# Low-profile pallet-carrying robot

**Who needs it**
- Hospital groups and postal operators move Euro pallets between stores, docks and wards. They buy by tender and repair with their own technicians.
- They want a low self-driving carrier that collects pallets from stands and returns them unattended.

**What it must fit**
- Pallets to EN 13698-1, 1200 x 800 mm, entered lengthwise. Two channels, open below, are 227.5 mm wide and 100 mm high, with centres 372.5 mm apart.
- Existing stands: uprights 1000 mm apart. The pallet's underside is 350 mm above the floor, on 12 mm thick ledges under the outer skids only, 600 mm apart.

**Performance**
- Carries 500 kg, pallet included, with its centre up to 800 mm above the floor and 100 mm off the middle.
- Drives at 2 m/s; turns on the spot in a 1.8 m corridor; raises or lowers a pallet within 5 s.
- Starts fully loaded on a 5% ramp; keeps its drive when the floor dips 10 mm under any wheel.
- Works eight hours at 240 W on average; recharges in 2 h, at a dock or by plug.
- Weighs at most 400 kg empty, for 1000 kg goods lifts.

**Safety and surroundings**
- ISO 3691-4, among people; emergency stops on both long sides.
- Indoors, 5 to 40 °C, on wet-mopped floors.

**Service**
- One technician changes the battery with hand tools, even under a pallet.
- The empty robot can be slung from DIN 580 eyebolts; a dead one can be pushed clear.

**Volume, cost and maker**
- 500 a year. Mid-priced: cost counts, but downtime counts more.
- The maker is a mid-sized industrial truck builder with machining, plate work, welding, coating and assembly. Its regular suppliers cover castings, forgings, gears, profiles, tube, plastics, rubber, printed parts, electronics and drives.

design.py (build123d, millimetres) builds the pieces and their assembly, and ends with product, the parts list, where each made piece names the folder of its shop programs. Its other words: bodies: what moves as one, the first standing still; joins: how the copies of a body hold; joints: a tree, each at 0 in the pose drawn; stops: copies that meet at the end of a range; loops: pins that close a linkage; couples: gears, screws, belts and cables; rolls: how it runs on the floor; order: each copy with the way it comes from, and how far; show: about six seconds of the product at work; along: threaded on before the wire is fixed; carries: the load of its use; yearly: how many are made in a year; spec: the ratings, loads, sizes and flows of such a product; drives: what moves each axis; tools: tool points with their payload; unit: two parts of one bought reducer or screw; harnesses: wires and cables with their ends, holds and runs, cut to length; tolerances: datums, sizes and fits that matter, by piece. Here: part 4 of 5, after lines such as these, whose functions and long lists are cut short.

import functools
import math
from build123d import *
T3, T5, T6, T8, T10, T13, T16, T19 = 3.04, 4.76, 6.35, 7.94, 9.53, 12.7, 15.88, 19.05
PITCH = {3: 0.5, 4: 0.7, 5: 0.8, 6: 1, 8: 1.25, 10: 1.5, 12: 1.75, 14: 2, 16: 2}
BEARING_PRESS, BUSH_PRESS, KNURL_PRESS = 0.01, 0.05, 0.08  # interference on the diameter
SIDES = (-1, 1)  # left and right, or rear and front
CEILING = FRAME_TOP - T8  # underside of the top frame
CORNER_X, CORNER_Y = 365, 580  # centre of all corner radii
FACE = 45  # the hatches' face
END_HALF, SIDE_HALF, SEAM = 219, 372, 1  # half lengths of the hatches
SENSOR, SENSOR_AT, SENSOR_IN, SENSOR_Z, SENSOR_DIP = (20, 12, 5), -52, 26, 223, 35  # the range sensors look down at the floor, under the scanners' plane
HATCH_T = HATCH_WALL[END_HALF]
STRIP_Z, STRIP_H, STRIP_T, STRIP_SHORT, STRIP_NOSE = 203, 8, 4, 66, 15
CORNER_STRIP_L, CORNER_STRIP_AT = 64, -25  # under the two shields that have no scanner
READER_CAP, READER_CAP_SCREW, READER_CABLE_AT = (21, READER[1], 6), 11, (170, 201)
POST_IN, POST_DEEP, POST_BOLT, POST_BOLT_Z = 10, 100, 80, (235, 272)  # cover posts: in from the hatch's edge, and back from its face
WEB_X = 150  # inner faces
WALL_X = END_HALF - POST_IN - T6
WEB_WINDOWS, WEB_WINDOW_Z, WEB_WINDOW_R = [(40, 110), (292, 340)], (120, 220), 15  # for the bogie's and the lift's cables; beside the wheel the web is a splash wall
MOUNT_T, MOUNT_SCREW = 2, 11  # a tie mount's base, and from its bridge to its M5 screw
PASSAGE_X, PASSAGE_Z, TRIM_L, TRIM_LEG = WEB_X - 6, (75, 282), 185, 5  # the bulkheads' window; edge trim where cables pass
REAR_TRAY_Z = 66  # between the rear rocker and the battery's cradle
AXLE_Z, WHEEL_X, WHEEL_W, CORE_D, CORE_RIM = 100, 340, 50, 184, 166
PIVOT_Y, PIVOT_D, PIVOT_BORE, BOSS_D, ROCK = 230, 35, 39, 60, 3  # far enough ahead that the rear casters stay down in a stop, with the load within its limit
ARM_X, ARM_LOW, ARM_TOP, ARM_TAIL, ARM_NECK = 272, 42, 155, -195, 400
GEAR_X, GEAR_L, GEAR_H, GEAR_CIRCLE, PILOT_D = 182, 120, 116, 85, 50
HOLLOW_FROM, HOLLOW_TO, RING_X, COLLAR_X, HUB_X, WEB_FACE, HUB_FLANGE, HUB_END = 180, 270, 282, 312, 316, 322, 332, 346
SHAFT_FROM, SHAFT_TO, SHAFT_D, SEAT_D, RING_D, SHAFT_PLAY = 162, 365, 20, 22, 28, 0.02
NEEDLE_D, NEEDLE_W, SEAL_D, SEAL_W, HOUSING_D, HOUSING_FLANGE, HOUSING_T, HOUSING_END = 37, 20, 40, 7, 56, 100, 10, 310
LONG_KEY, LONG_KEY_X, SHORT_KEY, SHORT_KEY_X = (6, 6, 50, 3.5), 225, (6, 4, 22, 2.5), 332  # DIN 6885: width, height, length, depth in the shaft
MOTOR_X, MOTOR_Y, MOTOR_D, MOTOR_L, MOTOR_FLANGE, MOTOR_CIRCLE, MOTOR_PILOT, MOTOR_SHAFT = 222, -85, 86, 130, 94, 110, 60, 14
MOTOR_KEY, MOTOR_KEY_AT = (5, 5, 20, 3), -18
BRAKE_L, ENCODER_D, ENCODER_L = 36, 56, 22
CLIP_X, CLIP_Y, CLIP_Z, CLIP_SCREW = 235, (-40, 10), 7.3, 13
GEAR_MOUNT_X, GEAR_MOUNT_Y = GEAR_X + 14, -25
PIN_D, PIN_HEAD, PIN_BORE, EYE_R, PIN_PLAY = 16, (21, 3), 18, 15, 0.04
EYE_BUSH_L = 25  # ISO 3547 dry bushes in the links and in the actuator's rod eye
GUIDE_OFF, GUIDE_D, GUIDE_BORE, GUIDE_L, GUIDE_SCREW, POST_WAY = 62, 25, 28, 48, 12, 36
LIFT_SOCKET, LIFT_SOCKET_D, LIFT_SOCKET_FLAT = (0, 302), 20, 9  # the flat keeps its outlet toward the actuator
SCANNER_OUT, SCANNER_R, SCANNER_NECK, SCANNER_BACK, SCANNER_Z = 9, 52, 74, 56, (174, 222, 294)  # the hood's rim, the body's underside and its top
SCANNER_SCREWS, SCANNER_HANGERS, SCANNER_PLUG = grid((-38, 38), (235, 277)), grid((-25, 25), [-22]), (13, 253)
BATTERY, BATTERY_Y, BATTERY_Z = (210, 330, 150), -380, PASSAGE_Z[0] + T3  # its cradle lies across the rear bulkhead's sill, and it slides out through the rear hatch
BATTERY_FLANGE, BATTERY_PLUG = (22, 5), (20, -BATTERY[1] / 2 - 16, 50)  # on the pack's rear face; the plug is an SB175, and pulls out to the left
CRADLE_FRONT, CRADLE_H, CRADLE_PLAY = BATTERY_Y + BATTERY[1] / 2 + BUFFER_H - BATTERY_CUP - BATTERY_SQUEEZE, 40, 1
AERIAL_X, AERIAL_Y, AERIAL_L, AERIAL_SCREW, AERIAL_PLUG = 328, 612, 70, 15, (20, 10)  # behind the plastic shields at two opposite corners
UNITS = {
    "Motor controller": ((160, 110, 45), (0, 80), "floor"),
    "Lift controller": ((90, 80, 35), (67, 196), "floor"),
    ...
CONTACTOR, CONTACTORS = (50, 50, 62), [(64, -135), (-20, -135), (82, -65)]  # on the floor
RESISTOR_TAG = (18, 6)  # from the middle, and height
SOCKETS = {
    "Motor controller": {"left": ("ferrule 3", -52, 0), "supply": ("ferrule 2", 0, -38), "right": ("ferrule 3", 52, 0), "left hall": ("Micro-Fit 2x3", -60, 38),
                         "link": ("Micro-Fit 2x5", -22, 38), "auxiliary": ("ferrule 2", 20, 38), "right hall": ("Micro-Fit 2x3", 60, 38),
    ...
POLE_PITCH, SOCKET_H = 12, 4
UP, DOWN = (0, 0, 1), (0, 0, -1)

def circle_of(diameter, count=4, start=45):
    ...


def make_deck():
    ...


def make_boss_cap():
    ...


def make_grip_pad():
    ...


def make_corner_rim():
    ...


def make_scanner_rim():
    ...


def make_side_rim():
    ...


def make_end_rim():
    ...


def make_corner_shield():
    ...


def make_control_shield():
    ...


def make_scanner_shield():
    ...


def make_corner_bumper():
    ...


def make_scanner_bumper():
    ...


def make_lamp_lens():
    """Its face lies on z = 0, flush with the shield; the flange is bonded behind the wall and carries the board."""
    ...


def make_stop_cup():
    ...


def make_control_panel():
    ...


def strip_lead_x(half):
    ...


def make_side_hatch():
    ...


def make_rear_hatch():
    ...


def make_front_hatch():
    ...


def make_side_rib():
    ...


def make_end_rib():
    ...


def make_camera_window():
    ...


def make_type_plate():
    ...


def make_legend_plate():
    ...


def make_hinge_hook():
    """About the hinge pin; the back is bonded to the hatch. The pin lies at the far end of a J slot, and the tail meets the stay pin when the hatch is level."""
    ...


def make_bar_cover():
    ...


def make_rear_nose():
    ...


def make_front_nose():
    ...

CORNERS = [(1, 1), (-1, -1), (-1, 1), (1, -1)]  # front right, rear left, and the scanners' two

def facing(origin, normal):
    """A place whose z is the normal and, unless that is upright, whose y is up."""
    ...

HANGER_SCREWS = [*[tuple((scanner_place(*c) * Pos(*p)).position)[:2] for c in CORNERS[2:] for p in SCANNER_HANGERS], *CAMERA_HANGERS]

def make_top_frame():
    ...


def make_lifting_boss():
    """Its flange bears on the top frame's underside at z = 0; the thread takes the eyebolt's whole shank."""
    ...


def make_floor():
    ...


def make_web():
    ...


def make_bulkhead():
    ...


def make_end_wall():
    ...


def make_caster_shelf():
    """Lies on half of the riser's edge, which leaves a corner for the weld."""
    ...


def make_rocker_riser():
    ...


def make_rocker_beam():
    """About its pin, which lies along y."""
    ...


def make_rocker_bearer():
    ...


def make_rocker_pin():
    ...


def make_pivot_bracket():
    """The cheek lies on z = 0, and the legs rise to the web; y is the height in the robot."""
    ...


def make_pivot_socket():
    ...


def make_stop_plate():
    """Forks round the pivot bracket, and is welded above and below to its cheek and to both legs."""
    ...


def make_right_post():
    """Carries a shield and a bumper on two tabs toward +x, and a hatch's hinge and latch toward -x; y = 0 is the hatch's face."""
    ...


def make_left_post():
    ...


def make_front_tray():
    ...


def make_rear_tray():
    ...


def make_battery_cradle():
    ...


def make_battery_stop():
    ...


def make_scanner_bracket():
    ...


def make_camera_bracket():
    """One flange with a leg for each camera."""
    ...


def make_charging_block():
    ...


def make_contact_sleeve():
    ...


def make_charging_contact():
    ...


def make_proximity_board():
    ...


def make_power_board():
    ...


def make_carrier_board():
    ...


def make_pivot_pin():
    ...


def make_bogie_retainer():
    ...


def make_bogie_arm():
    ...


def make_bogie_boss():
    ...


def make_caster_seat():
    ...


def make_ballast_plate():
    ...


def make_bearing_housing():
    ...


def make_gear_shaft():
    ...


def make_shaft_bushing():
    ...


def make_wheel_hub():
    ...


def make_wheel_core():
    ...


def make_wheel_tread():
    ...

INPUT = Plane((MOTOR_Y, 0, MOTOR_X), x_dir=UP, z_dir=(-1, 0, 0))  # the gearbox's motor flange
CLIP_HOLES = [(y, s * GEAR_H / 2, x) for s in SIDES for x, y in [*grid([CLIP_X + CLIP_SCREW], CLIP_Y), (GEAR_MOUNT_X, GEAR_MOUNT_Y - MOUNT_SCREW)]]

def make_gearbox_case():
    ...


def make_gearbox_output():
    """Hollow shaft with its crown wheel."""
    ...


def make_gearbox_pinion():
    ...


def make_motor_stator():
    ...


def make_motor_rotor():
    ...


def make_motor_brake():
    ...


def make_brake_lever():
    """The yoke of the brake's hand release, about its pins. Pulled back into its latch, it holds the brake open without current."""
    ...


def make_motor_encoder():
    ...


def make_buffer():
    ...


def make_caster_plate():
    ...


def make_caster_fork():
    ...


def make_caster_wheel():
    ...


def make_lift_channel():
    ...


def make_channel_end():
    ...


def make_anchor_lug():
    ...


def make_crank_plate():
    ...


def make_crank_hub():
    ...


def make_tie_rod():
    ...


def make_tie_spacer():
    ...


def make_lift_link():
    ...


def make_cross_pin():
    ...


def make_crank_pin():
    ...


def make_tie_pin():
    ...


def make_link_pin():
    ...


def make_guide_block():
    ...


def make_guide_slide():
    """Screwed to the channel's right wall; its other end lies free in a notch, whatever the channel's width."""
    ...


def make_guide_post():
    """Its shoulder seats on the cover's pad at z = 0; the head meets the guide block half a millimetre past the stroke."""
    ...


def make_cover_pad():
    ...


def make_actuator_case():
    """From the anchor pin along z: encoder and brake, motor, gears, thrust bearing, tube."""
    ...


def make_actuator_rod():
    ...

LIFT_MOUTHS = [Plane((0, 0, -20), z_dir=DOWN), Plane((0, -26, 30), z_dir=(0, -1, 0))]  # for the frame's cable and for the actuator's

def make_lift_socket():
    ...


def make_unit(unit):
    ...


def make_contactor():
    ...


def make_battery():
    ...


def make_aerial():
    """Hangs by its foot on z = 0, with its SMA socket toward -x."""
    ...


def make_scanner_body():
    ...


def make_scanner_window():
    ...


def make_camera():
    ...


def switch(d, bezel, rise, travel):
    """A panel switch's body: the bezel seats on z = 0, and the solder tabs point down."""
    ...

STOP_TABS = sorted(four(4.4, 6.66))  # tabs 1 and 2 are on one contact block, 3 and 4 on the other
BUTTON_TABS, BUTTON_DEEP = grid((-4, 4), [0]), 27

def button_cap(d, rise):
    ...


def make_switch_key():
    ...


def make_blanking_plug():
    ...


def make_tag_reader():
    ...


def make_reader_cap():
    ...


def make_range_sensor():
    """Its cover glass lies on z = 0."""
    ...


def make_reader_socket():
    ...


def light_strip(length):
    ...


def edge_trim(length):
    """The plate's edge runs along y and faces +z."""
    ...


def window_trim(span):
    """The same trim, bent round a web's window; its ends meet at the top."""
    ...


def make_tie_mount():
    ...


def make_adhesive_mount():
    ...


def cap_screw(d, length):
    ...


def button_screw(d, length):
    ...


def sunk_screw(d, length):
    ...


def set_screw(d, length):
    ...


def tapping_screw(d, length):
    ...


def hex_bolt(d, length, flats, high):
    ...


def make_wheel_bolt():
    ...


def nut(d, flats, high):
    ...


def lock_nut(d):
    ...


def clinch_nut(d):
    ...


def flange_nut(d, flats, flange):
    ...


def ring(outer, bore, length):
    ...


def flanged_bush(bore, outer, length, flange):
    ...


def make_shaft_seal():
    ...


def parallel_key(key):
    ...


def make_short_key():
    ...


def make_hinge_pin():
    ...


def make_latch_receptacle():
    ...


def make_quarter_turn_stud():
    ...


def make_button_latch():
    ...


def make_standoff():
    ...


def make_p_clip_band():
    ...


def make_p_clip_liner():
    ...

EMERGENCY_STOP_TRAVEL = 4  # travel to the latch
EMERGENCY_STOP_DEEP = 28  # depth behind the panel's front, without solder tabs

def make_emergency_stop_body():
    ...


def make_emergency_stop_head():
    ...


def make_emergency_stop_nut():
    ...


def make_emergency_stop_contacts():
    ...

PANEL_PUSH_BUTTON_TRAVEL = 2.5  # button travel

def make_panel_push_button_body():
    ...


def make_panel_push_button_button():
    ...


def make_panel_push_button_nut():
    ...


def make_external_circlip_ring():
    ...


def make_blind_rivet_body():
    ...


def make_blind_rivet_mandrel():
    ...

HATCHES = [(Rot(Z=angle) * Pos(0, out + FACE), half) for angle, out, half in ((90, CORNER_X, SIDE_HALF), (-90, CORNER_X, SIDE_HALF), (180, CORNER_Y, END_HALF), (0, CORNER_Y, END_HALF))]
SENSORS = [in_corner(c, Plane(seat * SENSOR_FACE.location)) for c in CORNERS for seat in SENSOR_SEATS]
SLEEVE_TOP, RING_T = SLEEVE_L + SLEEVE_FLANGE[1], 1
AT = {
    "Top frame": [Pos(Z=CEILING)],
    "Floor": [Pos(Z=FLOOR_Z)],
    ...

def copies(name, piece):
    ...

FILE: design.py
# ---------------------------------------------------------------- wiring
# 48 V, 55 A: battery > plug > 63 A fuse > isolator > fuse block (converter 4 A) > contactors 1 and 2 in series > motor controller (2 x 20.5 A) > lift controller (2 x 5 A).
# Precharge, 0.8 A and 44 W at most: 3 A fuse > safety relay, two contacts in series > 68 ohm > motor controller. It closes for 2 s before the contactors do, and is open at every stop.
# 48 V, 25 A charging: rear socket, or dock contacts > contactor 3, each to its 35 A fuse in the fuse block. The robot may not drive until contactor 3's mirror contact reads open.
# 24 V, 6 A: converter > power board > computer, router, safety controller (scanners, coils, encoders), carrier board (brakes, both controllers' logic), lights, tag reader, sounder.
# Each wheel motor: phases and Hall sensors to the motor controller; encoder, brake and brake feedback to the carrier board.
# Each sine-cosine safety encoder has its own watched 5 V from the safety controller, which checks the length of the signals' vector: a lost plug, core or supply is a fault, not a standstill.
# Each lift actuator: motor, brake, encoder and limit switches in one cable of screened pairs, through the socket in its bar, to the lift controller. A loop lets the plug come up with the bar.
# The safety controller reads four stop buttons and two scanners in two channels, both encoders, the four mirror contacts, and the restart, key and release switches.
# It chooses the scanners' fields by speed and direction. At a stop it switches the lift controller off in two channels, which closes the actuators' brakes, and the motors brake into the battery;
# at standstill, or if they fail to slow, it drops the contactors and the brakes' current.
# It opens the brakes for the release button by a wire of its own, only when pressed at standstill, and only up to walking pace. With no supply, the levers behind the side hatches open them;
# the brakes' feedback switches then bar driving until the levers are put back.
# The sounder warns of starting, reversing, lifting and muted fields. The router has two aerials, on coax in the safety harness.
# The power button wakes the battery's BMS, which reports charge and temperature on CAN, and cuts its output once the computer has shut down.
# Each hatch's leads let it fold down level onto its stay pins. The switches on shields and hatches have tails with plugs.
# Eight proximity boards, each with its range sensor, hang on one CAN chain from the power board; six of them feed the light strips. The cameras go to the computer.

ACROSS, AHEAD, LEFT, BACK = (1, 0, 0), (0, 1, 0), (-1, 0, 0), (0, -1, 0)
SIDE_NAMES, CORNER_NAMES = {-1: "left", 1: "right"}, dict(zip(CORNERS, ("front right", "rear left", "front left", "rear right")))
TRUNK_Y = (-290, -145, 0, 150, 305)


def web_mount(s, y, z):
    return f"Web-{1 + (s > 0)}", Plane((s * WEB_X, y, z), x_dir=AHEAD, z_dir=(-s, 0, 0))


def ceiling_mount(x, y, along=ACROSS):
    return "Top frame-1", Plane((x, y, CEILING), x_dir=along, z_dir=DOWN)


MOUNTS = {
    **{f"{SIDE_NAMES[s]} gearbox": (f"Gearbox case-{1 + (s > 0)}", Plane((s * GEAR_MOUNT_X, GEAR_MOUNT_Y, AXLE_Z + GEAR_H / 2), x_dir=AHEAD, z_dir=UP)) for s in SIDES},
    **{f"{SIDE_NAMES[s]} {name}": web_mount(s, 170, z) for s in SIDES for name, z in (("phases", 135), ("signals", 195))},
    **{f"power {k}": web_mount(1, y, z) for k, (y, z) in enumerate([(-290, 150), (-180, 110), (-50, 100), (85, 75), (230, 60)])},
    **{f"safety {k}": web_mount(1, y, 265) for k, y in enumerate(TRUNK_Y)},
    **{f"lights {k}": web_mount(1, y, 236) for k, y in enumerate(TRUNK_Y)},
    **{f"control {k}": web_mount(-1, y, 236) for k, y in enumerate(TRUNK_Y[:4])},
    "link": web_mount(1, 235, 165),
    "well": ("Battery stop-1", Plane((20, CRADLE_FRONT + T6, 120), x_dir=LEFT, z_dir=AHEAD)),
    "lights start": web_mount(-1, TRUNK_Y[4], 236),
    **{f"{name} {what}": ceiling_mount(sx * x, sy * y, (sx, -sy * skew, 0)) for (sx, sy), name in CORNER_NAMES.items()
       for what, x, y, skew in (("cross", 70, 392, 0), ("stop", 268, 420, 0), ("end", 130, 580, 0), ("corner", 300, 515, 1), ("feed", 262, 490, 0), ("gate", 160, 470, -1))},
    **{f"{CORNER_NAMES[s, s]} {what}": ceiling_mount(s * x, s * y, (s * a, s * b, 0)) for s in SIDES for what, x, y, a, b in (("aerial", 238, 594, 1, 0), ("coax", 145, 525, 0, -1))},
    **{f"rear {SIDE_NAMES[s]} main": ceiling_mount(s * 60, -545) for s in SIDES},
    **{name: (f"End wall-{2 + s}", Plane((-WALL_X, s * 490, 189), x_dir=(0, -s, 0), z_dir=ACROSS)) for name, s in zip(("hatch", "horn"), SIDES)},
    "lid": ("Rear hatch-1", Plane((-160, HATCH_T - CORNER_Y - FACE, 125), x_dir=UP, z_dir=AHEAD)),
}
*AT["Tie mount"], LID_MOUNT = [plane.location for _, plane in MOUNTS.values()]
AT["Mount screw, nylon patch"] = [place * Pos(-MOUNT_SCREW, 0, MOUNT_T) for place in AT["Tie mount"]]
AT["Adhesive mount"] = [LID_MOUNT]  # on the hatch's skin, where it holds two thin wires
MOUNT_COPIES = {name: f"Tie mount-{n}" for n, name in enumerate(MOUNTS, 1)} | {"lid": "Adhesive mount-1"}


def point(place, x=0, y=0, z=0):
    return [round(v, 2) for v in (place * Pos(x, y, z)).position]


def mount_threads(piece):
    """Where tie mounts are screwed to any copy of a plate, in the plate's own coordinates."""
    spots = [point(AT[piece][int(on[-1]) - 1].inverse() * plane.location, -MOUNT_SCREW) for on, plane in MOUNTS.values() if on.startswith(piece)]
    return sorted({(x, y) for x, y, _ in spots})


def way(place, direction):
    return [round(v, 4) for v in (place * Pos(*direction)).position - place.position]


def end_on(piece, n, by, at, out, row=ACROSS, **more):
    """A cable's end on copy n of a piece, given in the piece's own coordinates."""
    place = AT[piece][n - 1]
    return {"on": f"{piece}-{n}", "by": by, "at": point(place, *at), "out": way(place, out), "row": way(place, row), **more}


def port(unit, socket, out=UP, n=1, **more):
    plug, x, y = SOCKETS[unit][socket]
    at = (x, y, SOCKET_H + ({"Battery": BATTERY, "Contactor": CONTACTOR}.get(unit) or UNITS[unit][0])[2])
    if plug.startswith("ferrule"):
        return end_on(unit, n, "ferrule", at, out, pitch=POLE_PITCH, **more)
    return end_on(unit, n, plug, at, out, UP if plug.startswith("ring") else ACROSS, **more)


def tabs(piece, n, spots, deep):
    pins = {str(k + 1): point(AT[piece][n - 1], x, y, -deep - 6) for k, (x, y) in enumerate(spots)}
    return end_on(piece, n, "solder", (0, 0, -deep - 6), DOWN, pins=pins)


def header(piece, ref, n=1, **more):
    return {"board": f"{piece}-{n}", "ref": ref, **more}


def fork(x, y, z, along):
    return {"at": [x, y, z], "along": along}


def cable(kind, d, start, end, nets, amps=0.05, thick=""):
    """A cable whose cores join like pins; amps is one figure, or one for each core; thick is the size of its first pair, if that differs."""
    colours = [f"brown {thick}", f"blue {thick}", "white", "green", "yellow", "grey", "pink", "red", "black", "violet", "grey-pink", "red-blue", "white-green", "brown-green", "white-yellow", "yellow-brown"]
    loads = amps if isinstance(amps, list) else [amps] * len(nets)
    return {"kind": kind, "d": d, "from": start, "to": end, "cores": [[net, str(k + 1), str(k + 1), colours[k].strip(), loads[k]] for k, net in enumerate(nets)]}


def pair(nets, start, end, size, amps, first=1, into=1):
    return [[net, f"{start}.{first + k}", f"{end}.{into + k}", f"{size} {colour}", amps] for k, (net, colour) in enumerate(zip(nets, ("red", "black")))]


def singles(nets, start, end, size, amps, colours=("yellow", "orange", "white", "grey")):
    return [[net, f"{start}.{k}", f"{end}.{k}", f"{size} {colour}", amps] for k, (net, colour) in enumerate(zip(nets, colours), 1)]


# Plug pairs between the harnesses and the switches' tails: harness, pins, place, and the way toward the switch
TAILS = {**{f"{name} stop tail": ("Safety", 4, (sx * 325, sy * 425, 275), (sx, 0, 0)) for (sx, sy), name in CORNER_NAMES.items()},
         "panel tail": ("Controls", 8, (-310, -495, 262), (-0.6, 0, -0.8)), "release tail": ("Controls", 2, (-185, -550, 165), BACK)}


def inline(name, on_tail=False):
    trunk, pins, at, out = TAILS[name]
    return {"by": f"JST SM {pins}", "at": at, "out": [v if on_tail else -v for v in out], "mates": f"{trunk}.{name}" if on_tail else f"{name.capitalize()}.plug"}


def harness(name, ends, runs, wires=(), cables=(), holds=None, bundle=6, after=None, cover=None, thin=()):
    """A run names its ends and holds in turn, with points that lead it; the free lengths between them come from the cutting list. Thin holds carry one branch alone."""
    holds, lengths, laid = dict(holds or {}), iter(CUTTING_LIST.get(name, ())), []
    for run in runs:
        via = []
        for step in run:
            via.append(step if isinstance(step, str) else list(step))
            if isinstance(step, str) and step != run[-1]:
                via.append(next(lengths, 0))
            if step in MOUNTS:
                plane = MOUNTS[step][1]
                holds[step] = {"tie": MOUNT_COPIES[step], "at": point(plane.location, z=5.2 + (5 if step.endswith(thin) else bundle) / 2), "along": way(plane.location, ACROSS)}
        laid.append({"via": via, "cover": cover} if cover else via)
    return {"name": name, "after": after or f"Hanger screw-{len(HANGER_SCREWS)}", "ends": ends, "holds": holds, "runs": laid, "wires": list(wires), "cables": list(cables)}


PACK_AMPS, DRIVE_AMPS, PHASE_AMPS, CHARGE_AMPS, PRECHARGE_AMPS = 55, 51, 20.5, 25, 0.8


def heavy_lead(name, net, start, end, *through, size="25 mm2 flex red", amps=PACK_AMPS):
    return harness(name, {"a": start, "b": end}, [["a", *through, "b"]], [[net, "a.1", "b.1", size, amps]])


def supply_lead(name, nets, start, end, size, amps, *through):
    return harness(name, {"a": start, "b": end}, [["a", *through, "b"]], pair(nets, "a", "b", size, amps))


def patch(name, start, end, kind, d, *through, nets=None, amps=0.05, thick="", after=None):
    lead = cable(kind, d, "a", "b", nets, amps, thick) if nets else {"kind": kind, "d": d, "from": "a", "to": "b", "amps": amps}
    return harness(name, {"a": start, "b": end}, [["a", *through, "b"]], cables=[lead], bundle=d, after=after)


LOW_RAIL, BUS_CABLE = ("+24V", "GND"), "4x0.34 screened twisted-pair cable"
LIGHT_BUS, DRIVE_BUS = (*LOW_RAIL, "CANH", "CANL"), (*LOW_RAIL, "CAN2H", "CAN2L")
READER_BUS, ENCODERS = ("AUX_24V", *DRIVE_BUS[1:]), ("L_A", "L_B", "R_A", "R_B")
SINE_COSINE = {tag: (f"{tag}_SUPPLY", "GND", f"{tag}_SIN", f"{tag}_REFSIN", f"{tag}_COS", f"{tag}_REFCOS") for tag in "LR"}
SAFETY_LINK = ("PERMIT", "GND", "PROCEED", "PUSH", *SINE_COSINE["L"], *SINE_COSINE["R"])


def fed_from(rail, bus):
    return (f"{rail}>{bus[0]}", *bus[1:])

def power_harnesses():
    stud = lambda n: end_on("Contact sleeve", n, "ring M6", (0, 0, SLEEVE_TOP), ACROSS if n == 1 else LEFT, UP)
    resistor = lambda s: end_on("Precharge resistor", 1, "solder", (s * RESISTOR_TAG[0], 0, UNITS["Precharge resistor"][0][2] + RESISTOR_TAG[1]), UP)
    ways = ("drive +", "drive -", "dock +", "dock -", "precharge", "converter")
    return [
        # Crosses under the top frame, clear of the pack's way out
        harness("Battery lead",
                {"plug": end_on("Battery", 1, "SB175", BATTERY_PLUG, LEFT, DOWN, after="Battery screw, thread lock-1"), "fuse": port("Main fuse", "in", BACK),
                 "isolator": port("Isolator", "out", BACK), "plus": port("Fuse block", "battery +"), "minus": port("Fuse block", "battery -")},
                [["plug", "riser"], ["isolator", "riser"], ["riser", (-140, -520, 250), (-135, -470, 155), "fuse"], ["riser", "rear left main", "rear right main", (140, -520, 270), "block"],
                 ["block", "plus"], ["block", "minus"]],
                [["BAT+", "plug.1", "fuse.1", "25 mm2 flex red", PACK_AMPS], ["BAT-", "plug.2", "minus.1", "25 mm2 flex black", PACK_AMPS], ["+48V", "isolator.1", "plus.1", "25 mm2 flex red", PACK_AMPS]],
                holds={"riser": fork(-128, -560, REAR_TRAY_Z + 140, UP), "block": fork(152, -470, REAR_TRAY_Z + 140, (0, 1, -3))}, bundle=17),
        heavy_lead("Fuse link", "FUSED", port("Main fuse", "out", BACK), port("Isolator", "in", AHEAD)),
        heavy_lead("Contactor link", "STOP1", port("Contactor", "out", LEFT), port("Contactor", "in", ACROSS, 2), amps=DRIVE_AMPS),
        heavy_lead("Precharge in", "PRECHARGE", port("Precharge relay", "out"), resistor(-1), size="0.75 mm2 red", amps=PRECHARGE_AMPS),
        heavy_lead("Precharge out", "LIFT+", resistor(1), port("Motor controller", "precharge"), size="2.5 mm2 flex red", amps=PRECHARGE_AMPS),  # sized for the 15 A fuse at its far end
        supply_lead("Charging lead", ("CHARGE+", "BAT-"), port("Fuse block", "socket"), port("Charging socket", "wires"), "10 mm2 flex", CHARGE_AMPS),
        supply_lead("Lift supply", ("LIFT+", "BAT-"), port("Motor controller", "auxiliary"), port("Lift controller", "supply"), "2.5 mm2 flex", 10),
        harness("Traction supply",
                {**{name: port("Fuse block", name) for name in ways}, "first": port("Contactor", "in", ACROSS), "second": port("Contactor", "out", AHEAD, 2),
                 "third in": port("Contactor", "in", BACK, 3), "third out": port("Contactor", "out", AHEAD, 3), "relay": port("Precharge relay", "in"), "converter in": port("Converter", "in"),
                 "controller": port("Motor controller", "supply"), "dock plus": stud(1), "dock minus": stud(2)},
                [*[[name, "block"] for name in ways], ["block", "power 0", "power 1"], ["power 1", "first"], ["power 1", "third in"], ["power 1", (100, -165, 125), "well", "auxiliary"],
                 ["auxiliary", "relay"], ["auxiliary", "converter in"], ["power 1", "power 2"], ["power 2", (100, -10, 135), (40, -30, 165), "drive"], ["second", "drive"], ["drive", "controller"],
                 ["third out", "power 3"], ["power 2", "power 3", "power 4", (110, 335, 95), (52, 380, 100), "dock"], ["dock", "dock plus"], ["dock", "dock minus"]],
                [["+48V", "drive +.1", "first.1", "25 mm2 flex red", DRIVE_AMPS], ["DRIVE+", "second.1", "controller.1", "25 mm2 flex red", DRIVE_AMPS],
                 ["BAT-", "drive -.1", "controller.2", "25 mm2 flex black", DRIVE_AMPS], ["DOCK_FUSED", "dock +.1", "third in.1", "10 mm2 flex red", CHARGE_AMPS],
                 ["DOCK+", "third out.1", "dock plus.1", "10 mm2 flex red", CHARGE_AMPS], ["BAT-", "dock -.1", "dock minus.1", "10 mm2 flex black", CHARGE_AMPS],
                 ["PRECHARGE_FUSED", "precharge.1", "relay.1", "0.75 mm2 red", PRECHARGE_AMPS], *pair(("CONV+", "BAT-"), "converter", "converter in", "1.5 mm2", 4)],
                holds={"block": fork(131, -345, 155, AHEAD), "auxiliary": fork(-45, -180, 135, (-3, 1, 0)), "drive": fork(0, 10, 160, (0, 2, -1)), "dock": fork(10, 490, 118, (-1, 1, -1))}, bundle=19, thin=("well",)),
    ]


def bogie_harnesses(s):
    side, n, tag = SIDE_NAMES[s], 1 + (s > 0), SIDE_NAMES[s][0].upper()
    clips = {f"clip {k}": {"by": f"Clip liner-{2 * n - 1 + k}", "at": point(AT["Cable clip"][2 * n - 2 + k], z=CLIP_Z), "along": AHEAD} for k in (0, 1)}
    gland = lambda piece, d, z, out=AHEAD: end_on(piece, n, "lead", (out[0] * d / 2, out[1] * d / 2, z), out)
    return [
        harness(f"{side.title()} motor", {"motor": end_on("Motor stator", n, "lead", (0, 66, 18), DOWN), "controller": port("Motor controller", side)},
                [["motor", "clip 0", "clip 1", (s * WEB_X, 75, 150), f"{side} phases", (s * 95, 215, 135), (s * 55, 130, 140), "controller"]],
                [[f"{tag}_{phase}", f"motor.{k + 1}", f"controller.{k + 1}", f"4 mm2 flex {colour}", PHASE_AMPS] for k, (phase, colour) in enumerate(zip("UVW", ("brown", "black", "grey")))],
                holds=clips, bundle=10, cover="braid"),
        harness(f"{side.title()} bogie signals",
                {"hall": gland("Motor stator", MOTOR_D, 112), "brake": gland("Motor brake", MOTOR_D, 5), "feedback": gland("Motor brake", MOTOR_D, 13),
                 "encoder": gland("Motor encoder", ENCODER_D, 12, (-0.8 * s, 0.6, 0)),
                 "hall plug": port("Motor controller", f"{side} hall", keyed="label"), **{f"{name} plug": header("Carrier board", f"J{3 + 2 * k + n}", keyed="label") for k, name in enumerate(("encoder", "brake", "feedback"))}},
                [*[[name, "motor"] for name in ("hall", "brake", "feedback")], ["encoder", (s * 172, -235, 165), "motor"], ["motor", f"{side} gearbox", (s * WEB_X, 65, 190), f"{side} signals", "board"],
                 *[["board", f"{name} plug"] for name in ("hall", "brake", "feedback", "encoder")]],
                cables=[cable("5x0.14 screened flex cable", 4.2, "hall", "hall plug", [f"{tag}_HALL_{net}" for net in ("5V", "0V", "A", "B", "C")]),
                        cable("6x0.14 screened twisted-pair flex cable", 5, "encoder", "encoder plug", SINE_COSINE[tag]),
                        cable("2x0.34 flex cable", 3.8, "brake", "brake plug", ("+24V", f"{tag}_BRAKE"), 0.8),
                        cable("2x0.14 flex cable", 3.2, "feedback", "feedback plug", (f"{tag}_OPEN", "GND"))],
                holds={"motor": fork(s * 197, -150, 188, AHEAD), "board": fork(s * 55, 190, 175, (-s, -1, -1))}, bundle=10),
    ]


def lift_harnesses(s):
    side, n, kind = SIDE_NAMES[s], 1 + (s > 0), "8x0.34 screened twisted-pair flex cable"
    cores = {"nets": [f"LIFT{n}_{net}" for net in ("M1", "M2", "BRAKE", "0V", "A", "B", "24V", "LIMITS")], "amps": [5, 5, 0.3, 0.4, 0.02, 0.02, 0.1, 0.02], "thick": "AWG16"}
    lower, upper = [end_on("Lift socket", n, "M17 8", mouth.origin, mouth.z_dir, keyed="label") for mouth in LIFT_MOUTHS]
    return [
        patch(f"{side.title()} actuator", end_on("Actuator case", n, "lead", (0, 22, 22), DOWN), upper, kind, 8, after=f"Lift socket-{n}", **cores),
        patch(f"{side.title()} lift", lower, port("Lift controller", side, keyed="label"), kind, 8, (s * WEB_X, 312, 175), (s * 40, 300, 215), **cores),
    ]


def safety_harnesses():
    ends = {name: port("Safety controller", name, keyed="coding pins") for name in (*[f"input {k}" for k in range(1, 7)], "coils", "feedback")}
    runs, wires, cables, tails = [[name, "controller"] for name in ends], [], [], []
    for n, ((sx, sy), name) in enumerate(CORNER_NAMES.items(), 1):
        tail, nets = f"{name} stop tail", [f"STOP{n}_{net}" for net in ("A1", "A2", "B1", "B2")]
        ends[tail] = inline(tail)
        runs.append([tail, f"{name} stop", *([] if name == "rear left" else [name]), f"{name} cross"])
        wires += singles(nets, tail, f"input {n}", "AWG22", 0.02)
        tails.append(harness(tail.capitalize(), {"stop": tabs("Emergency stop button", n, STOP_TABS, EMERGENCY_STOP_DEEP), "plug": inline(tail, True)}, [["stop", (sx * 362, sy * 425, 215), "plug"]],
                             singles(nets, "stop", "plug", "AWG22", 0.02), after=f"@stop {n}"))
    for n, (name, s) in enumerate((("front left", -1), ("rear right", 1)), 1):
        for what, plug, x in (("scanner", "M12 8", -SCANNER_PLUG[0]), ("data", "M12 D 4", SCANNER_PLUG[0])):
            ends[f"{what} {n}"] = end_on("Safety scanner", n, plug, (x, -SCANNER_BACK - 8, SCANNER_PLUG[1]), BACK)
            runs.append([f"{what} {n}", (s * 205, -s * 490, 250), name])
        ends[f"router {n}"] = port("Router", name.split()[0])
        runs.append(["router", f"router {n}"])
        cables += [cable("8x0.25 cable", 6.3, f"scanner {n}", f"input {4 + n}", [f"SCAN{n}_{net}" for net in ("24V", "0V", "OSSD1", "OSSD2", "FIELD_A1", "FIELD_A2", "FIELD_B1", "FIELD_B2")], 0.3),
                   {"kind": "Cat5e cable", "d": 4.8, "from": f"data {n}", "to": f"router {n}"}]
    for n, (name, trunk) in enumerate((("front right", "front right"), ("rear left", "rear left cross")), 1):
        ends[f"aerial {n}"], ends[f"radio {n}"] = end_on("Aerial", n, "SMA", (-AERIAL_PLUG[0], 0, AERIAL_PLUG[1]), LEFT, AHEAD), port("Router", f"aerial {n}")
        runs += [[f"aerial {n}", f"{name} aerial", f"{name} coax", trunk], ["router", f"radio {n}"]]
        cables.append({"kind": "coax", "d": 5, "from": f"aerial {n}", "to": f"radio {n}"})
    for n, (unit, copy) in enumerate((("Contactor", 1), ("Contactor", 2), ("Contactor", 3), ("Precharge relay", 1)), 1):
        ends[f"coil {n}"] = port(unit, "coil", n=copy, keyed="label")
        runs.append(["contactors", f"coil {n}"])
        wires += pair((f"K{n}+", f"K{n}-"), "coils", f"coil {n}", "AWG22", 0.3, 2 * n - 1) + pair((f"K{n}_TEST", f"K{n}_OPEN"), "feedback", f"coil {n}", "AWG22", 0.02, 2 * n - 1, 3)
    runs += [["controller", "front right"], ["front right", "safety 4", "safety 3", "safety 2", "safety 1", "safety 0", "rear right"], ["front right cross", "router", "front left cross"],
             ["rear right cross", "rear left cross"], ["safety 2", "contactors"]]
    forks = {"controller": fork(125, 440, 215, UP), "front right": fork(160, 425, 270, ACROSS), "front left": fork(-160, 420, 270, ACROSS), "rear right": fork(160, -425, 265, ACROSS),
             "router": fork(0, 392, 280, ACROSS), "contactors": fork(70, -100, 200, (-1, -1, -1))}
    return [harness("Safety", ends, runs, wires, cables, forks, 13, cover="ties", thin=("stop", "aerial", "coax")), *tails]


# The panel's switches: piece and copy, nets, and the plug and pin that they go to
PANEL_SWITCHES = [("Push button", 1, ("HALT", "GND"), "halt", 1), ("Push button", 2, ("RESTART_TEST", "RESTART"), "safety", 1),
                  ("Push button", 3, ("WAKE", "WAKE_RETURN"), "battery", 4), ("Key switch", 1, ("KEY_TEST", "KEY"), "safety", 3)]
RELEASE_NETS = ("RELEASE_TEST", "RELEASE")


def control_harnesses():
    ends = {"supply": header("Power board", "J1"), "halt": header("Power board", "J8"), "sound": header("Power board", "J9"), "tags": header("Power board", "J10"), "gauge": header("Power board", "J11"),
            "safety": port("Safety controller", "panel"), "battery": port("Battery", "signals", after="Battery screw, thread lock-1"), "converter": port("Converter", "out"), "sounder": port("Sounder", "supply"),
            "reader": end_on("Reader socket", 1, "M8 4", (0, 0, -16), DOWN), **{name: inline(name) for name in ("panel tail", "release tail")}}
    runs = [*[[name, "boards"] for name in ("supply", "halt", "sound", "tags", "gauge")], ["safety", (100, 360, 200), "boards"], ["boards", (-110, 350, 200), "horn", "sounder"],
            ["boards", (-90, 235, 245), "control 3", "control 2", "control 1", "control 0", "bay"], ["control 2", "converter"], ["bay", "battery"], ["bay", "hatch"],
            ["hatch", "release tail"], ["hatch", (-185, -590, 245), (-165, -550, 275), (-160, -480, 240), "reader"], ["bay", "rear left gate", "rear left feed", "panel tail"]]
    wires = [*pair(("VIN", "GND"), "supply", "converter", "AWG18", 6), *pair(("AUX_24V", "SOUNDER"), "sound", "sounder", "AWG22", 0.1), *pair(RELEASE_NETS, "safety", "release tail", "AWG24", 0.01, 5)]
    switches, tail = {}, []
    for k, (piece, n, nets, end, pin) in enumerate(PANEL_SWITCHES):
        switches[f"switch {k + 1}"] = tabs(piece, n, BUTTON_TABS, BUTTON_DEEP)
        wires += pair(nets, end, "panel tail", "AWG24", 0.01, pin, 2 * k + 1)
        tail += pair(nets, "plug", f"switch {k + 1}", "AWG24", 0.01, 2 * k + 1)
    cables = [cable("4x0.14 screened twisted-pair cable", 3.5, "tags", "reader", READER_BUS, 0.1), cable("3x0.14 screened twisted-pair cable", 3.5, "gauge", "battery", (*DRIVE_BUS[2:], "GND"))]
    return [harness("Controls", ends, runs, wires, cables, {"boards": fork(-5, 255, 150, UP), "bay": fork(-130, -400, 235, AHEAD)}, 9, cover="ties"),
            harness("Panel tail", {"plug": inline("panel tail", True), **switches}, [[name, "corner"] for name in ("plug", *switches)], tail,
                    holds={"corner": fork(-330, -540, 245, (1, 1, 0))}, after="@control panel"),
            harness("Release tail", {"plug": inline("release tail", True), "button": tabs("Brake release button", 1, BUTTON_TABS, BUTTON_DEEP)},
                    [["plug", (-188, -590, 130), (-170, -600, 90), "lid", "button"]], pair(RELEASE_NETS, "plug", "button", "AWG24", 0.01), bundle=3, after="Brake release nut-1")]


def light_harnesses():
    """The boards are numbered by corner, side before end: front right, rear left, front left, rear right."""
    chain = [(5, [(-100, 250, 225), "lights start", "front left gate", "front left feed"]), (6, ["front left corner"]),
             (2, [(-210, 580, 272), "front left end", "front right end", (210, 580, 272)]), (1, ["front right corner"]),
             (7, ["front right feed", "front right gate", "lights 4", "lights 3", "lights 2", "lights 1", "lights 0", "rear right gate", "rear right feed"]), (8, ["rear right corner"]),
             (4, [(210, -580, 272), "rear right end", "rear left end", (-210, -580, 272)]), (3, ["rear left corner"])]
    starts = [header("Power board", "J5"), *[header("Proximity board", "J2", n) for n, _ in chain]]
    hops = [patch(f"Light bus {k + 1}", start, header("Proximity board", "J1", n), BUS_CABLE, 4.6, *through, nets=LIGHT_BUS if k else fed_from("LIGHT_24V", LIGHT_BUS), amps=[1.2, 1.2, 0.05, 0.05])
            for k, (start, (n, through)) in enumerate(zip(starts, chain))]
    strips = []
    for k, (piece, copy, n) in enumerate([("Side light strip", 1, 3), ("Side light strip", 2, 1), ("End light strip", 1, 8), ("End light strip", 2, 6)]):
        place, half = HATCHES[k]
        strips.append(supply_lead(f"Light strip {k + 1}", ("+24V", "STRIP"), header("Proximity board", "J3", n), end_on(piece, copy, "JST PH 2", (-strip_lead_x(half), 0, -8), DOWN),
                                  "AWG24", 0.2, tuple(point(place, POST_IN - half, -50, 265))))
    for n in (1, 2):
        ends = {"a": header("Proximity board", "J3", 2 * n), "b": end_on("Corner light strip", n, "JST PH 2", (CORNER_STRIP_L / 2 - STRIP_NOSE, 0, -8), DOWN)}
        strips.append(harness(f"Corner light {n}", ends, [["a", "b"]], pair(("+24V", "STRIP"), "a", "b", "AWG24", 0.05), after=f"Corner light strip-{n}"))
    sensors = [harness(f"Range sensor {n}", {"a": end_on("Range sensor", n, "lead", (0, 0, -SENSOR[2]), DOWN), "b": header("Proximity board", "J4", n)}, [["a", "b"]],
                       singles(("+3V3", "GND", "SDA", "SCL"), "a", "b", "AWG28", 0.03, ("red", "black", "blue", "yellow")), after=f"@lamp {n}") for n in range(1, len(SENSORS) + 1)]
    return hops + strips + sensors


def data_harnesses():
    return [
        *[supply_lead(f"{unit} supply", (net, "GND"), header("Power board", ref, keyed="label"), port(unit, "supply", keyed="label"), "AWG20", amps)
          for unit, net, ref, amps in (("Computer", "PC_24V", "J2", 1.9), ("Router", "NET_24V", "J3", 0.3), ("Safety controller", "SAFE_24V", "J4", 1.6))],
        harness("Safety link", {"drive": port("Safety controller", "drive"), "lift": port("Safety controller", "lift", keyed="coding pins"), "carrier": header("Carrier board", "J10"),
                                "safe-off": port("Lift controller", "safe-off")},
                [["drive", (130, 345, 195), "link"], ["lift", (115, 345, 185), "link"], ["link", "carrier"], ["link", "safe-off"]],
                cables=[cable("16x0.14 screened twisted-pair cable", 6.9, "drive", "carrier", SAFETY_LINK),
                        cable("4x0.14 screened twisted-pair cable", 3.5, "lift", "safe-off", ("LIFT_ON_A", "GND", "LIFT_ON_B", "GND"))], bundle=9),
        patch("Board USB", header("Power board", "J7"), port("Computer", "board"), "USB cable", 3.5),
        *[patch(f"{unit} network", port(unit, "network"), port("Router", socket), "Cat5e cable", 3.8) for unit, socket in (("Computer", "computer"), ("Safety controller", "safety"))],
        *[patch(f"{side.title()} camera", end_on("Depth camera", 1 + (s > 0), "USB-C", (0, 0, 0), DOWN), port("Computer", side), "USB cable", 4, amps=0.7) for s, side in SIDE_NAMES.items()],
        harness("Drive bus", {"a": header("Power board", "J6", keyed="label"), "b": header("Carrier board", "J1", keyed="label")}, [["a", (-48, 244, 100), "b"]],
                [[net, f"a.{pin}", f"b.{pin}", f"AWG22 {colour}", amps]
                 for pin, (net, colour, amps) in enumerate(zip(fed_from("DRIVE_24V", DRIVE_BUS), ("red", "black", "yellow", "green"), (2, 2, 0.05, 0.05)), 1)], cover="twisted"),
        patch("Lift bus", header("Carrier board", "J2", keyed="label"), port("Lift controller", "bus"), BUS_CABLE, 4.6, nets=DRIVE_BUS, amps=0.1),
        patch("Controller link", header("Carrier board", "J3"), port("Motor controller", "link"), "10x0.14 screened twisted-pair cable", 5.9,
              nets=("LOGIC_24V", *DRIVE_BUS[1:], *ENCODERS, "ENABLE", "GND"), amps=0.15),
        patch("Tag reader", end_on("Reader cap", 1, "lead", (-10.5, 0, 3.5), LEFT, AHEAD), end_on("Reader socket", 1, "mould", (0, 0, 4), UP), "4x0.14 cable", 3.2,
              nets=READER_BUS, amps=0.1, after="Reader socket nut-1"),
    ]


# Free lengths in mm, in the order of each harness's runs
CUTTING_LIST = {
    "Battery lead": [133, 92, 270, 131, 122, 184, 96, 96], "Fuse link": [104], "Contactor link": [36], "Precharge in": [165], "Precharge out": [115], "Charging lead": [82],
    "Lift supply": [120], "Traction supply": [125, 130, 105, 110, 85, 90, 56, 122, 77, 121, 150, 70, 75, 135, 135, 210, 155, 83, 170, 145, 155, 325, 86, 77],
    "Left motor": [67, 52, 225, 255], "Left bogie signals": [80, 100, 110, 165, 135, 240, 110, 120, 140, 140, 135], "Left actuator": [113], "Left lift": [420],
    "Right motor": [67, 52, 225, 255], "Right bogie signals": [80, 100, 110, 165, 135, 240, 110, 120, 170, 175, 170], "Right actuator": [113], "Right lift": [420],
    "Safety": [85, 90, 80, 80, 82, 93, 85, 95, 55, 120, 105, 55, 210, 55, 120, 105, 55, 120, 110, 205, 190, 200, 200, 185, 185, 62, 135, 110, 205, 62, 135, 175, 205, 115, 150,
               100, 220, 72, 130, 160, 155, 150, 150, 145, 74, 75, 145, 150],
    "Controls": [120, 100, 100, 100, 105, 270, 335, 135, 245, 155, 150, 150, 115, 200, 165, 130, 60, 385, 110, 115, 55], "Panel tail": [110, 75, 70, 80, 75], "Release tail": [200, 55],
    "Light bus 1": [260, 195, 115, 195], "Light bus 2": [150, 150], "Light bus 3": [220, 270, 220], "Light bus 4": [150, 150],
    "Light bus 5": [195, 115, 195, 160, 155, 150, 150, 210, 115, 195], "Light bus 6": [150, 150], "Light bus 7": [220, 270, 220], "Light bus 8": [150, 150], "Light strip 1": [450],
    "Light strip 2": [450], "Light strip 3": [400], "Light strip 4": [400], "Corner light 1": [115], "Corner light 2": [115], "Computer supply": [165], "Router supply": [110],
    "Safety controller supply": [140], "Safety link": [200, 185, 240, 115], "Board USB": [175], "Computer network": [110], "Safety controller network": [135], "Left camera": [210],
    "Right camera": [240], "Drive bus": [100], "Lift bus": [140], "Controller link": [165], "Tag reader": [115],
    **{f"Range sensor {n + 1}": [55] for n in range(len(SENSORS))}, **{f"{name.capitalize()} stop tail": [130] for name in CORNER_NAMES.values()},
}

if __name__ == "__main__":
    assembly = Compound(children=[
        *copies("Top frame", make_top_frame()),  # Top frame
        *copies("Floor", make_floor()),  # Floor
        *copies("Web", make_web()),  # Web
        *copies("Bulkhead", make_bulkhead()),  # Bulkhead
        *copies("End wall", make_end_wall()),  # End wall
        *copies("Lifting boss", make_lifting_boss()),  # Lifting boss
        *copies("Rocker bearer", make_rocker_bearer()),  # Rocker bearer
        *copies("Rocker beam", make_rocker_beam()),  # Rocker beam
        *copies("Rocker riser", make_rocker_riser()),  # Rocker riser
        *copies("Caster shelf", make_caster_shelf()),  # Caster shelf
        *copies("Rocker bush", flanged_bush(PIN_D, PIN_BORE, 17, 24)),  # Rocker bush
        *copies("Rocker pin", make_rocker_pin()),  # Rocker pin
        *copies("Rocker circlip", make_external_circlip_ring()),  # Rocker circlip
        *copies("Battery stop", make_battery_stop()),  # Battery stop
        *copies("Battery cradle", make_battery_cradle()),  # Battery cradle
        *copies("Cradle nut", clinch_nut(6)),  # Cradle nut
        *copies("Pivot socket", make_pivot_socket()),  # Pivot socket
        *copies("Pivot bracket", make_pivot_bracket()),  # Pivot bracket
        *copies("Stop plate", make_stop_plate()),  # Stop plate
        *copies("Pivot pin", make_pivot_pin()),  # Pivot pin
        *copies("Pivot bolt, thread lock", hex_bolt(10, 25, 17, 6.4)),  # Pivot bolt, thread lock
        *copies("Buffer", make_buffer()),  # Buffer
        *copies("Caster plate", make_caster_plate()),  # Caster plate
        *copies("Caster fork", make_caster_fork()),  # Caster fork
        *copies("Caster wheel", make_caster_wheel()),  # Caster wheel
        *copies("Caster screw", cap_screw(8, 30)),  # Caster screw
        *copies("Caster nut", lock_nut(8)),  # Caster nut
        *copies("Bogie arm", make_bogie_arm()),  # Bogie arm
        *copies("Bogie boss", make_bogie_boss()),  # Bogie boss
        *copies("Caster seat", make_caster_seat()),  # Caster seat
        *copies("Pivot bush", flanged_bush(PIVOT_D, PIVOT_BORE, 26, 47)),  # Pivot bush
        *copies("Bogie retainer", make_bogie_retainer()),  # Bogie retainer
        *copies("Bogie bolt, thread lock", hex_bolt(10, 25, 17, 6.4)),  # Bogie bolt, thread lock
        *copies("Ballast plate", make_ballast_plate()),  # Ballast plate
        *copies("Ballast screw", cap_screw(10, 60)),  # Ballast screw
        *copies("Gearbox case", make_gearbox_case()),  # Gearbox case
        *copies("Gearbox output", make_gearbox_output()),  # Gearbox output
        *copies("Gearbox pinion", make_gearbox_pinion()),  # Gearbox pinion
        *copies("Motor stator", make_motor_stator()),  # Motor stator
        *copies("Motor rotor", make_motor_rotor()),  # Motor rotor
        *copies("Motor brake", make_motor_brake()),  # Motor brake
        *copies("Brake lever", make_brake_lever()),  # Brake lever
        *copies("Motor encoder", make_motor_encoder()),  # Motor encoder
        *copies("Motor key", parallel_key(MOTOR_KEY)),  # Motor key
        *copies("Motor screw", cap_screw(6, 20)),  # Motor screw
        *copies("Bearing housing", make_bearing_housing()),  # Bearing housing
        *copies("Housing screw", cap_screw(8, 40)),  # Housing screw
        *copies("Needle bearing", ring(NEEDLE_D, RING_D + 0.03, NEEDLE_W)),  # Needle bearing
        *copies("Needle inner ring", ring(RING_D, SEAT_D, COLLAR_X - RING_X)),  # Needle inner ring
        *copies("Shaft seal", make_shaft_seal()),  # Shaft seal
        *copies("Gear shaft", make_gear_shaft()),  # Gear shaft
        *copies("Shaft bushing", make_shaft_bushing()),  # Shaft bushing
        *copies("Long key", parallel_key(LONG_KEY)),  # Long key
        *copies("Short key", make_short_key()),  # Short key
        *copies("Inner lock washer", ring(25.4, 13, 3.4)),  # Inner lock washer
        *copies("Inner lock nut", flange_nut(12, 19, 26)),  # Inner lock nut
        *copies("Wheel hub", make_wheel_hub()),  # Wheel hub
        *copies("Wheel core", make_wheel_core()),  # Wheel core
        *copies("Wheel tread", make_wheel_tread()),  # Wheel tread
        *copies("Wheel bolt, thread lock", make_wheel_bolt()),  # Wheel bolt, thread lock
        *copies("Hub lock washer", ring(30.7, 15.2, 3.4)),  # Hub lock washer
        *copies("Hub lock nut", flange_nut(14, 22, 30)),  # Hub lock nut
        *copies("Cable clip", make_p_clip_band()),  # Cable clip
        *copies("Clip liner", make_p_clip_liner()),  # Clip liner
        *copies("Clip screw, thread lock", cap_screw(5, 10)),  # Clip screw, thread lock
        *copies("Battery", make_battery()),  # Battery
        *copies("Battery buffer", make_buffer()),  # Battery buffer
        *copies("Battery screw, thread lock", cap_screw(6, 16)),  # Battery screw, thread lock
        *copies("Motor controller", make_unit("Motor controller")),  # Motor controller
        *copies("Lift controller", make_unit("Lift controller")),  # Lift controller
        *copies("Computer", make_unit("Computer")),  # Computer
        *copies("Router", make_unit("Router")),  # Router
        *copies("Safety controller", make_unit("Safety controller")),  # Safety controller
        *copies("Sounder", make_unit("Sounder")),  # Sounder
        *copies("Main fuse", make_unit("Main fuse")),  # Main fuse
        *copies("Isolator", make_unit("Isolator")),  # Isolator
        *copies("Fuse block", make_unit("Fuse block")),  # Fuse block
        *copies("Converter", make_unit("Converter")),  # Converter
        *copies("Charging socket", make_unit("Charging socket")),  # Charging socket
        *copies("Precharge relay", make_unit("Precharge relay")),  # Precharge relay
        *copies("Precharge resistor", make_unit("Precharge resistor")),  # Precharge resistor
        *copies("Contactor", make_contactor()),  # Contactor
        *copies("Unit screw, nylon patch", cap_screw(4, 8)),  # Unit screw, nylon patch
        *copies("Tray nut", clinch_nut(4)),  # Tray nut
        *copies("Standoff", make_standoff()),  # Standoff
        *copies("Power board", make_power_board()),  # Power board
        *copies("Carrier board", make_carrier_board()),  # Carrier board
        *copies("Board screw", cap_screw(3, 6)),  # Board screw
        *copies("Rear tray", make_rear_tray()),  # Rear tray
        *copies("Front tray", make_front_tray()),  # Front tray
        *copies("Tray screw, thread lock", cap_screw(6, 10)),  # Tray screw, thread lock
        *copies("Charging block", make_charging_block()),  # Charging block
        *copies("Block screw", button_screw(5, 16)),  # Block screw
        *copies("Block nut", clinch_nut(5)),  # Block nut
        *copies("Charging contact", make_charging_contact()),  # Charging contact
        *copies("Contact screw", sunk_screw(6, 35)),  # Contact screw
        *copies("Contact sleeve", make_contact_sleeve()),  # Contact sleeve
        *copies("Terminal nut", lock_nut(6)),  # Terminal nut
        *copies("Scanner bracket", make_scanner_bracket()),  # Scanner bracket
        *copies("Safety scanner", make_scanner_body()),  # Safety scanner
        *copies("Scanner window", make_scanner_window()),  # Scanner window
        *copies("Scanner screw, thread lock", cap_screw(5, 12)),  # Scanner screw, thread lock
        *copies("Camera bracket", make_camera_bracket()),  # Camera bracket
        *copies("Depth camera", make_camera()),  # Depth camera
        *copies("Camera screw", cap_screw(3, 6)),  # Camera screw
        *copies("Hanger screw", sunk_screw(6, 16)),  # Hanger screw
        *copies("Hanger nut", clinch_nut(6)),  # Hanger nut
        *copies("Aerial", make_aerial()),  # Aerial
        *copies("Aerial screw, nylon patch", button_screw(5, 8)),  # Aerial screw, nylon patch
        *copies("Tie mount", make_tie_mount()),  # Tie mount
        *copies("Mount screw, nylon patch", button_screw(5, 8)),  # Mount screw, nylon patch
        *copies("Adhesive mount", make_adhesive_mount()),  # Adhesive mount
        *copies("Long edge trim", edge_trim(TRIM_L)),  # Long edge trim
        *copies("Wide window trim", window_trim(WEB_WINDOWS[0])),  # Wide window trim
        *copies("Narrow window trim", window_trim(WEB_WINDOWS[1])),  # Narrow window trim
        *copies("Left post", make_left_post()),  # Left post
        *copies("Right post", make_right_post()),  # Right post
        *copies("Post screw, thread lock", cap_screw(6, 10)),  # Post screw, thread lock
        *copies("Cover nut", clinch_nut(5)),  # Cover nut
        *copies("Hinge nut", lock_nut(5)),  # Hinge nut
        *copies("Hinge pin", make_hinge_pin()),  # Hinge pin
        *copies("Stay pin", make_hinge_pin()),  # Stay pin
        *copies("Latch receptacle", make_latch_receptacle()),  # Latch receptacle
        *copies("Corner rim", make_corner_rim()),  # Corner rim
        *copies("Scanner rim", make_scanner_rim()),  # Scanner rim
        *copies("Side rim", make_side_rim()),  # Side rim
        *copies("End rim", make_end_rim()),  # End rim
        *copies("Rim screw", button_screw(5, 12)),  # Rim screw
        *copies("Corner bumper", make_corner_bumper()),  # Corner bumper
        *copies("Scanner bumper", make_scanner_bumper()),  # Scanner bumper
        *copies("Bumper screw", cap_screw(5, 10)),  # Bumper screw
        *copies("Corner shield", make_corner_shield()),  # Corner shield
        *copies("Control shield", make_control_shield()),  # Control shield
        *copies("Scanner shield", make_scanner_shield()),  # Scanner shield
        *copies("Shield screw", cap_screw(5, 10)),  # Shield screw
        *copies("Lamp lens", make_lamp_lens()),  # Lamp lens
        *copies("Proximity board", make_proximity_board()),  # Proximity board
        *copies("Lens screw", tapping_screw(2.9, 9.5)),  # Lens screw
        *copies("Range sensor", make_range_sensor()),  # Range sensor
        *copies("Stop cup", make_stop_cup()),  # Stop cup
        *copies("Emergency stop button", make_emergency_stop_body()),  # Emergency stop button
        *copies("Emergency stop head", make_emergency_stop_head()),  # Emergency stop head
        *copies("Emergency stop nut", make_emergency_stop_nut()),  # Emergency stop nut
        *copies("Emergency stop contacts", make_emergency_stop_contacts()),  # Emergency stop contacts
        *copies("Control panel", make_control_panel()),  # Control panel
        *copies("Push button", make_panel_push_button_body()),  # Push button
        *copies("Halt cap", make_panel_push_button_button()),  # Halt cap
        *copies("Restart cap", make_panel_push_button_button()),  # Restart cap
        *copies("Power cap", make_panel_push_button_button()),  # Power cap
        *copies("Key switch", switch(16, 19, 3, 0)),  # Key switch
        *copies("Switch key", make_switch_key()),  # Switch key
        *copies("Button nut", make_panel_push_button_nut()),  # Button nut
        *copies("Key switch nut", nut(16, 19, 3)),  # Key switch nut
        *copies("Side hatch", make_side_hatch()),  # Side hatch
        *copies("Rear hatch", make_rear_hatch()),  # Rear hatch
        *copies("Front hatch", make_front_hatch()),  # Front hatch
        *copies("Hinge hook", make_hinge_hook()),  # Hinge hook
        *copies("Side rib", make_side_rib()),  # Side rib
        *copies("End rib", make_end_rib()),  # End rib
        *copies("Quarter-turn stud", make_quarter_turn_stud()),  # Quarter-turn stud
        *copies("Button latch", make_button_latch()),  # Button latch
        *copies("Side light strip", light_strip(2 * (SIDE_HALF - STRIP_SHORT))),  # Side light strip
        *copies("End light strip", light_strip(2 * (END_HALF - STRIP_SHORT))),  # End light strip
        *copies("Corner light strip", light_strip(CORNER_STRIP_L)),  # Corner light strip
        *copies("Camera window", make_camera_window()),  # Camera window
        *copies("Type plate", make_type_plate()),  # Type plate
        *copies("Plate rivet", make_blind_rivet_body()),  # Plate rivet
        *copies("Rivet mandrel", make_blind_rivet_mandrel()),  # Rivet mandrel

        *copies("Legend plate", make_legend_plate()),  # Legend plate
        *copies("Blanking plug", make_blanking_plug()),  # Blanking plug
        *copies("Brake release button", switch(22, 29, 5, PANEL_PUSH_BUTTON_TRAVEL)),  # Brake release button
        *copies("Brake release cap", button_cap(22, 4.5)),  # Brake release cap
        *copies("Brake release nut", nut(22, 25, 3)),  # Brake release nut
        *copies("Tag reader", make_tag_reader()),  # Tag reader
        *copies("Reader cap", make_reader_cap()),  # Reader cap
        *copies("Reader cap screw", button_screw(4, READER_CAP[2])),  # Reader cap screw
        *copies("Reader screw", button_screw(4, 25)),  # Reader screw
        *copies("Reader nut", lock_nut(4)),  # Reader nut
        *copies("Reader socket", make_reader_socket()),  # Reader socket
        *copies("Reader socket nut", nut(8, 10, 2.5)),  # Reader socket nut
        *copies("Deck", make_deck()),  # Deck
        *copies("Deck screw", sunk_screw(8, 16)),  # Deck screw
        *copies("Hoist plug", set_screw(8, 8)),  # Hoist plug
        *copies("Boss cap", make_boss_cap()),  # Boss cap
        *copies("Grip pad", make_grip_pad()),  # Grip pad
        *copies("Lift channel", make_lift_channel()),  # Lift channel
        *copies("Channel screw", cap_screw(6, 20)),  # Channel screw
        *copies("Channel nut", clinch_nut(6)),  # Channel nut
        *copies("Channel end", make_channel_end()),  # Channel end
        *copies("Anchor lug", make_anchor_lug()),  # Anchor lug
        *copies("Crank hub", make_crank_hub()),  # Crank hub
        *copies("Crank plate", make_crank_plate()),  # Crank plate
        *copies("Crank bush", flanged_bush(PIN_D, PIN_BORE, 17, 24)),  # Crank bush
        *copies("Lift link", make_lift_link()),  # Lift link
        *copies("Link bush", ring(PIN_BORE + BUSH_PRESS, PIN_D, EYE_BUSH_L)),  # Link bush
        *copies("Tie rod", make_tie_rod()),  # Tie rod
        *copies("Tie bush", ring(PIN_BORE + BUSH_PRESS, PIN_D, 12)),  # Tie bush
        *copies("Tie spacer", make_tie_spacer()),  # Tie spacer
        *copies("Crank pin", make_crank_pin()),  # Crank pin
        *copies("Tie pin", make_tie_pin()),  # Tie pin
        *copies("Link pin", make_link_pin()),  # Link pin
        *copies("Anchor pin", make_crank_pin()),  # Anchor pin
        *copies("Circlip", make_external_circlip_ring()),  # Circlip
        *copies("Cross pin", make_cross_pin()),  # Cross pin
        *copies("Cross pin screw", cap_screw(6, 20)),  # Cross pin screw
        *copies("Actuator case", make_actuator_case()),  # Actuator case
        *copies("Actuator rod", make_actuator_rod()),  # Actuator rod
        *copies("Rod bush", ring(PIN_BORE + BUSH_PRESS, PIN_D, EYE_BUSH_L)),  # Rod bush
        *copies("Lift socket", make_lift_socket()),  # Lift socket
        *copies("Lift socket nut", nut(LIFT_SOCKET_D, 24, 3)),  # Lift socket nut
        *copies("Guide block", make_guide_block()),  # Guide block
        *copies("Guide bush", ring(GUIDE_BORE + BUSH_PRESS, GUIDE_D, 15)),  # Guide bush
        *copies("Guide slide", make_guide_slide()),  # Guide slide
        *copies("Guide screw", button_screw(6, 20)),  # Guide screw
        *copies("Guide post", make_guide_post()),  # Guide post
        *copies("Bar cover", make_bar_cover()),  # Bar cover
        *copies("Cover pad", make_cover_pad()),  # Cover pad
        *copies("Rear nose", make_rear_nose()),  # Rear nose
        *copies("Front nose", make_front_nose()),  # Front nose
    ])


# ---------------------------------------------------------------- the product

S235, S355, C45, CRMO, AL6061 = "mild steel S235", "structural steel S355", "steel C45", "alloy steel 42CrMo4", "aluminium 6061-T6"
LINED = "mild steel strip with sintered bronze and PTFE lining"
BLACK, ZINC, BRIGHT, BLACKENED, TIN, GREEN = "black paint", "zinc steel", "bright steel", "blackened steel", "tin-plated steel", "green plastic"
DARK, RIM, BAR, GLOW = "#2e2f33 plastic", "#3a3e45 plastic", "#33383c paint", "#39b6dc plastic"
CASTER = "twin-wheel swivel castor, polyurethane 100 x 43, ball bearings, 600 kg"
GEARBOX = "right-angle hypoid gearbox 22.89:1, 120 N m, keyed hollow shaft 20"
MOTOR = "brushless servo motor 48 V 880 W, 1.9 N m, 4400 rpm, with Hall sensors, sine-cosine safety encoder and spring-applied brake 4 N m with latching hand release"
ACTUATOR = "electric linear actuator 48 V 240 W, 15000 N, 7.5 mm/s, stroke 36, with brake, encoder and two adjustable limit switches, rod eye bored 18 H7"  # set on the bench to the 30 that the bar needs
SCANNER = "safety laser scanner 275 degrees, 24 V 7 W"
STOP = "emergency stop button 16 mm, 30 mm head, twist release, 2 NC"
BUTTON = "panel push button 16 mm, momentary, flush, 3 A"
RELEASE = "brake release push button, 22 mm barrel, 29 mm bezel, 24 V 2 A"
CLIP = "P-clip 10 mm, band 12 wide, rubber-lined steel, M5"
KEY_SWITCH = "key switch 16 mm, two positions"
TAG_READER = "tag reader 24 V 2 W, CAN"
RIVET = "black aluminium blind rivet 2.4 x 6 with dome head, set in 3.9"
CAM_LEAD = 8


def female(d, start, end, place=Pos(), pitch=None):
    return {"male": False, "d": d, "pitch": pitch or PITCH[d], "from": point(place, z=start), "to": point(place, z=end)}


def male(*sizes, **more):
    return female(*sizes, **more) | {"male": True}


GEARBOX_THREADS = [*[female(8, ARM_X, ARM_X - 17, Pos(*p)) for p in circle_of(GEAR_CIRCLE)], *[female(6, 0, -12, INPUT.location * Pos(*p)) for p in circle_of(MOTOR_CIRCLE)],
                   *[female(5, 0, -11, facing(p, (0, p[1], 0))) for p in CLIP_HOLES]]


def made(folder, material, finish, *threads):
    return {"folder": folder, "material": material, "finish": finish} | ({"threads": list(threads)} if threads else {})


def bought(name, material, finish, grams, *threads, **more):
    return {"bought": name, "material": material, "finish": finish, "grams": grams, **more} | ({"threads": list(threads)} if threads else {})


def share(k, parts, *names):
    """The k-th of so many equal shares of each piece's copies."""
    return [f"{name}-{i + 1}" for name in names for i in range(k * len(AT[name]) // parts, (k + 1) * len(AT[name]) // parts)]


def every(*names):
    return share(0, 1, *names)


def joined(how, firsts, seconds):
    """Joins each of firsts to its one of seconds, which are as many or fewer."""
    return [[copy, seconds[k * len(seconds) // len(firsts)], how] for k, copy in enumerate(firsts)]


def put(names, source=UP, travel=60):
    return {"put": names, "from": list(source), "travel": travel}


def along(names, travel=40, sign=1):
    """Steps that bring copies in along their own z, one step for each direction."""
    ways = {}
    for copy in names:
        piece, n = copy.rsplit("-", 1)
        ways.setdefault(tuple(way(AT[piece][int(n) - 1], (0, 0, sign))), []).append(copy)
    return [put(group, source, travel) for source, group in ways.items()]


def group(name, first, *steps):
    return {"group": name, "steps": [{"put": first}, *steps]}


def hinge(name, on, at, axis=ACROSS, **more):
    return {"name": name, "type": "hinge", "on": on, "moves": name, "at": list(at), "axis": list(axis), **more}


CASTER_NAMES = [f"{end} {side} caster" for end in ("rear", "front") for side in SIDE_NAMES.values()]
PUSHED = {**{f"{name} stop button": ("Emergency stop head", k, EMERGENCY_STOP_TRAVEL) for k, name in enumerate(CORNER_NAMES.values())},
          **{f"{name.lower()} button": (f"{name} cap", 0, PANEL_PUSH_BUTTON_TRAVEL) for name in ("Halt", "Restart", "Power", "Brake release")}}
BOTH = [(k, s, SIDE_NAMES[s]) for k, s in enumerate(SIDES)]
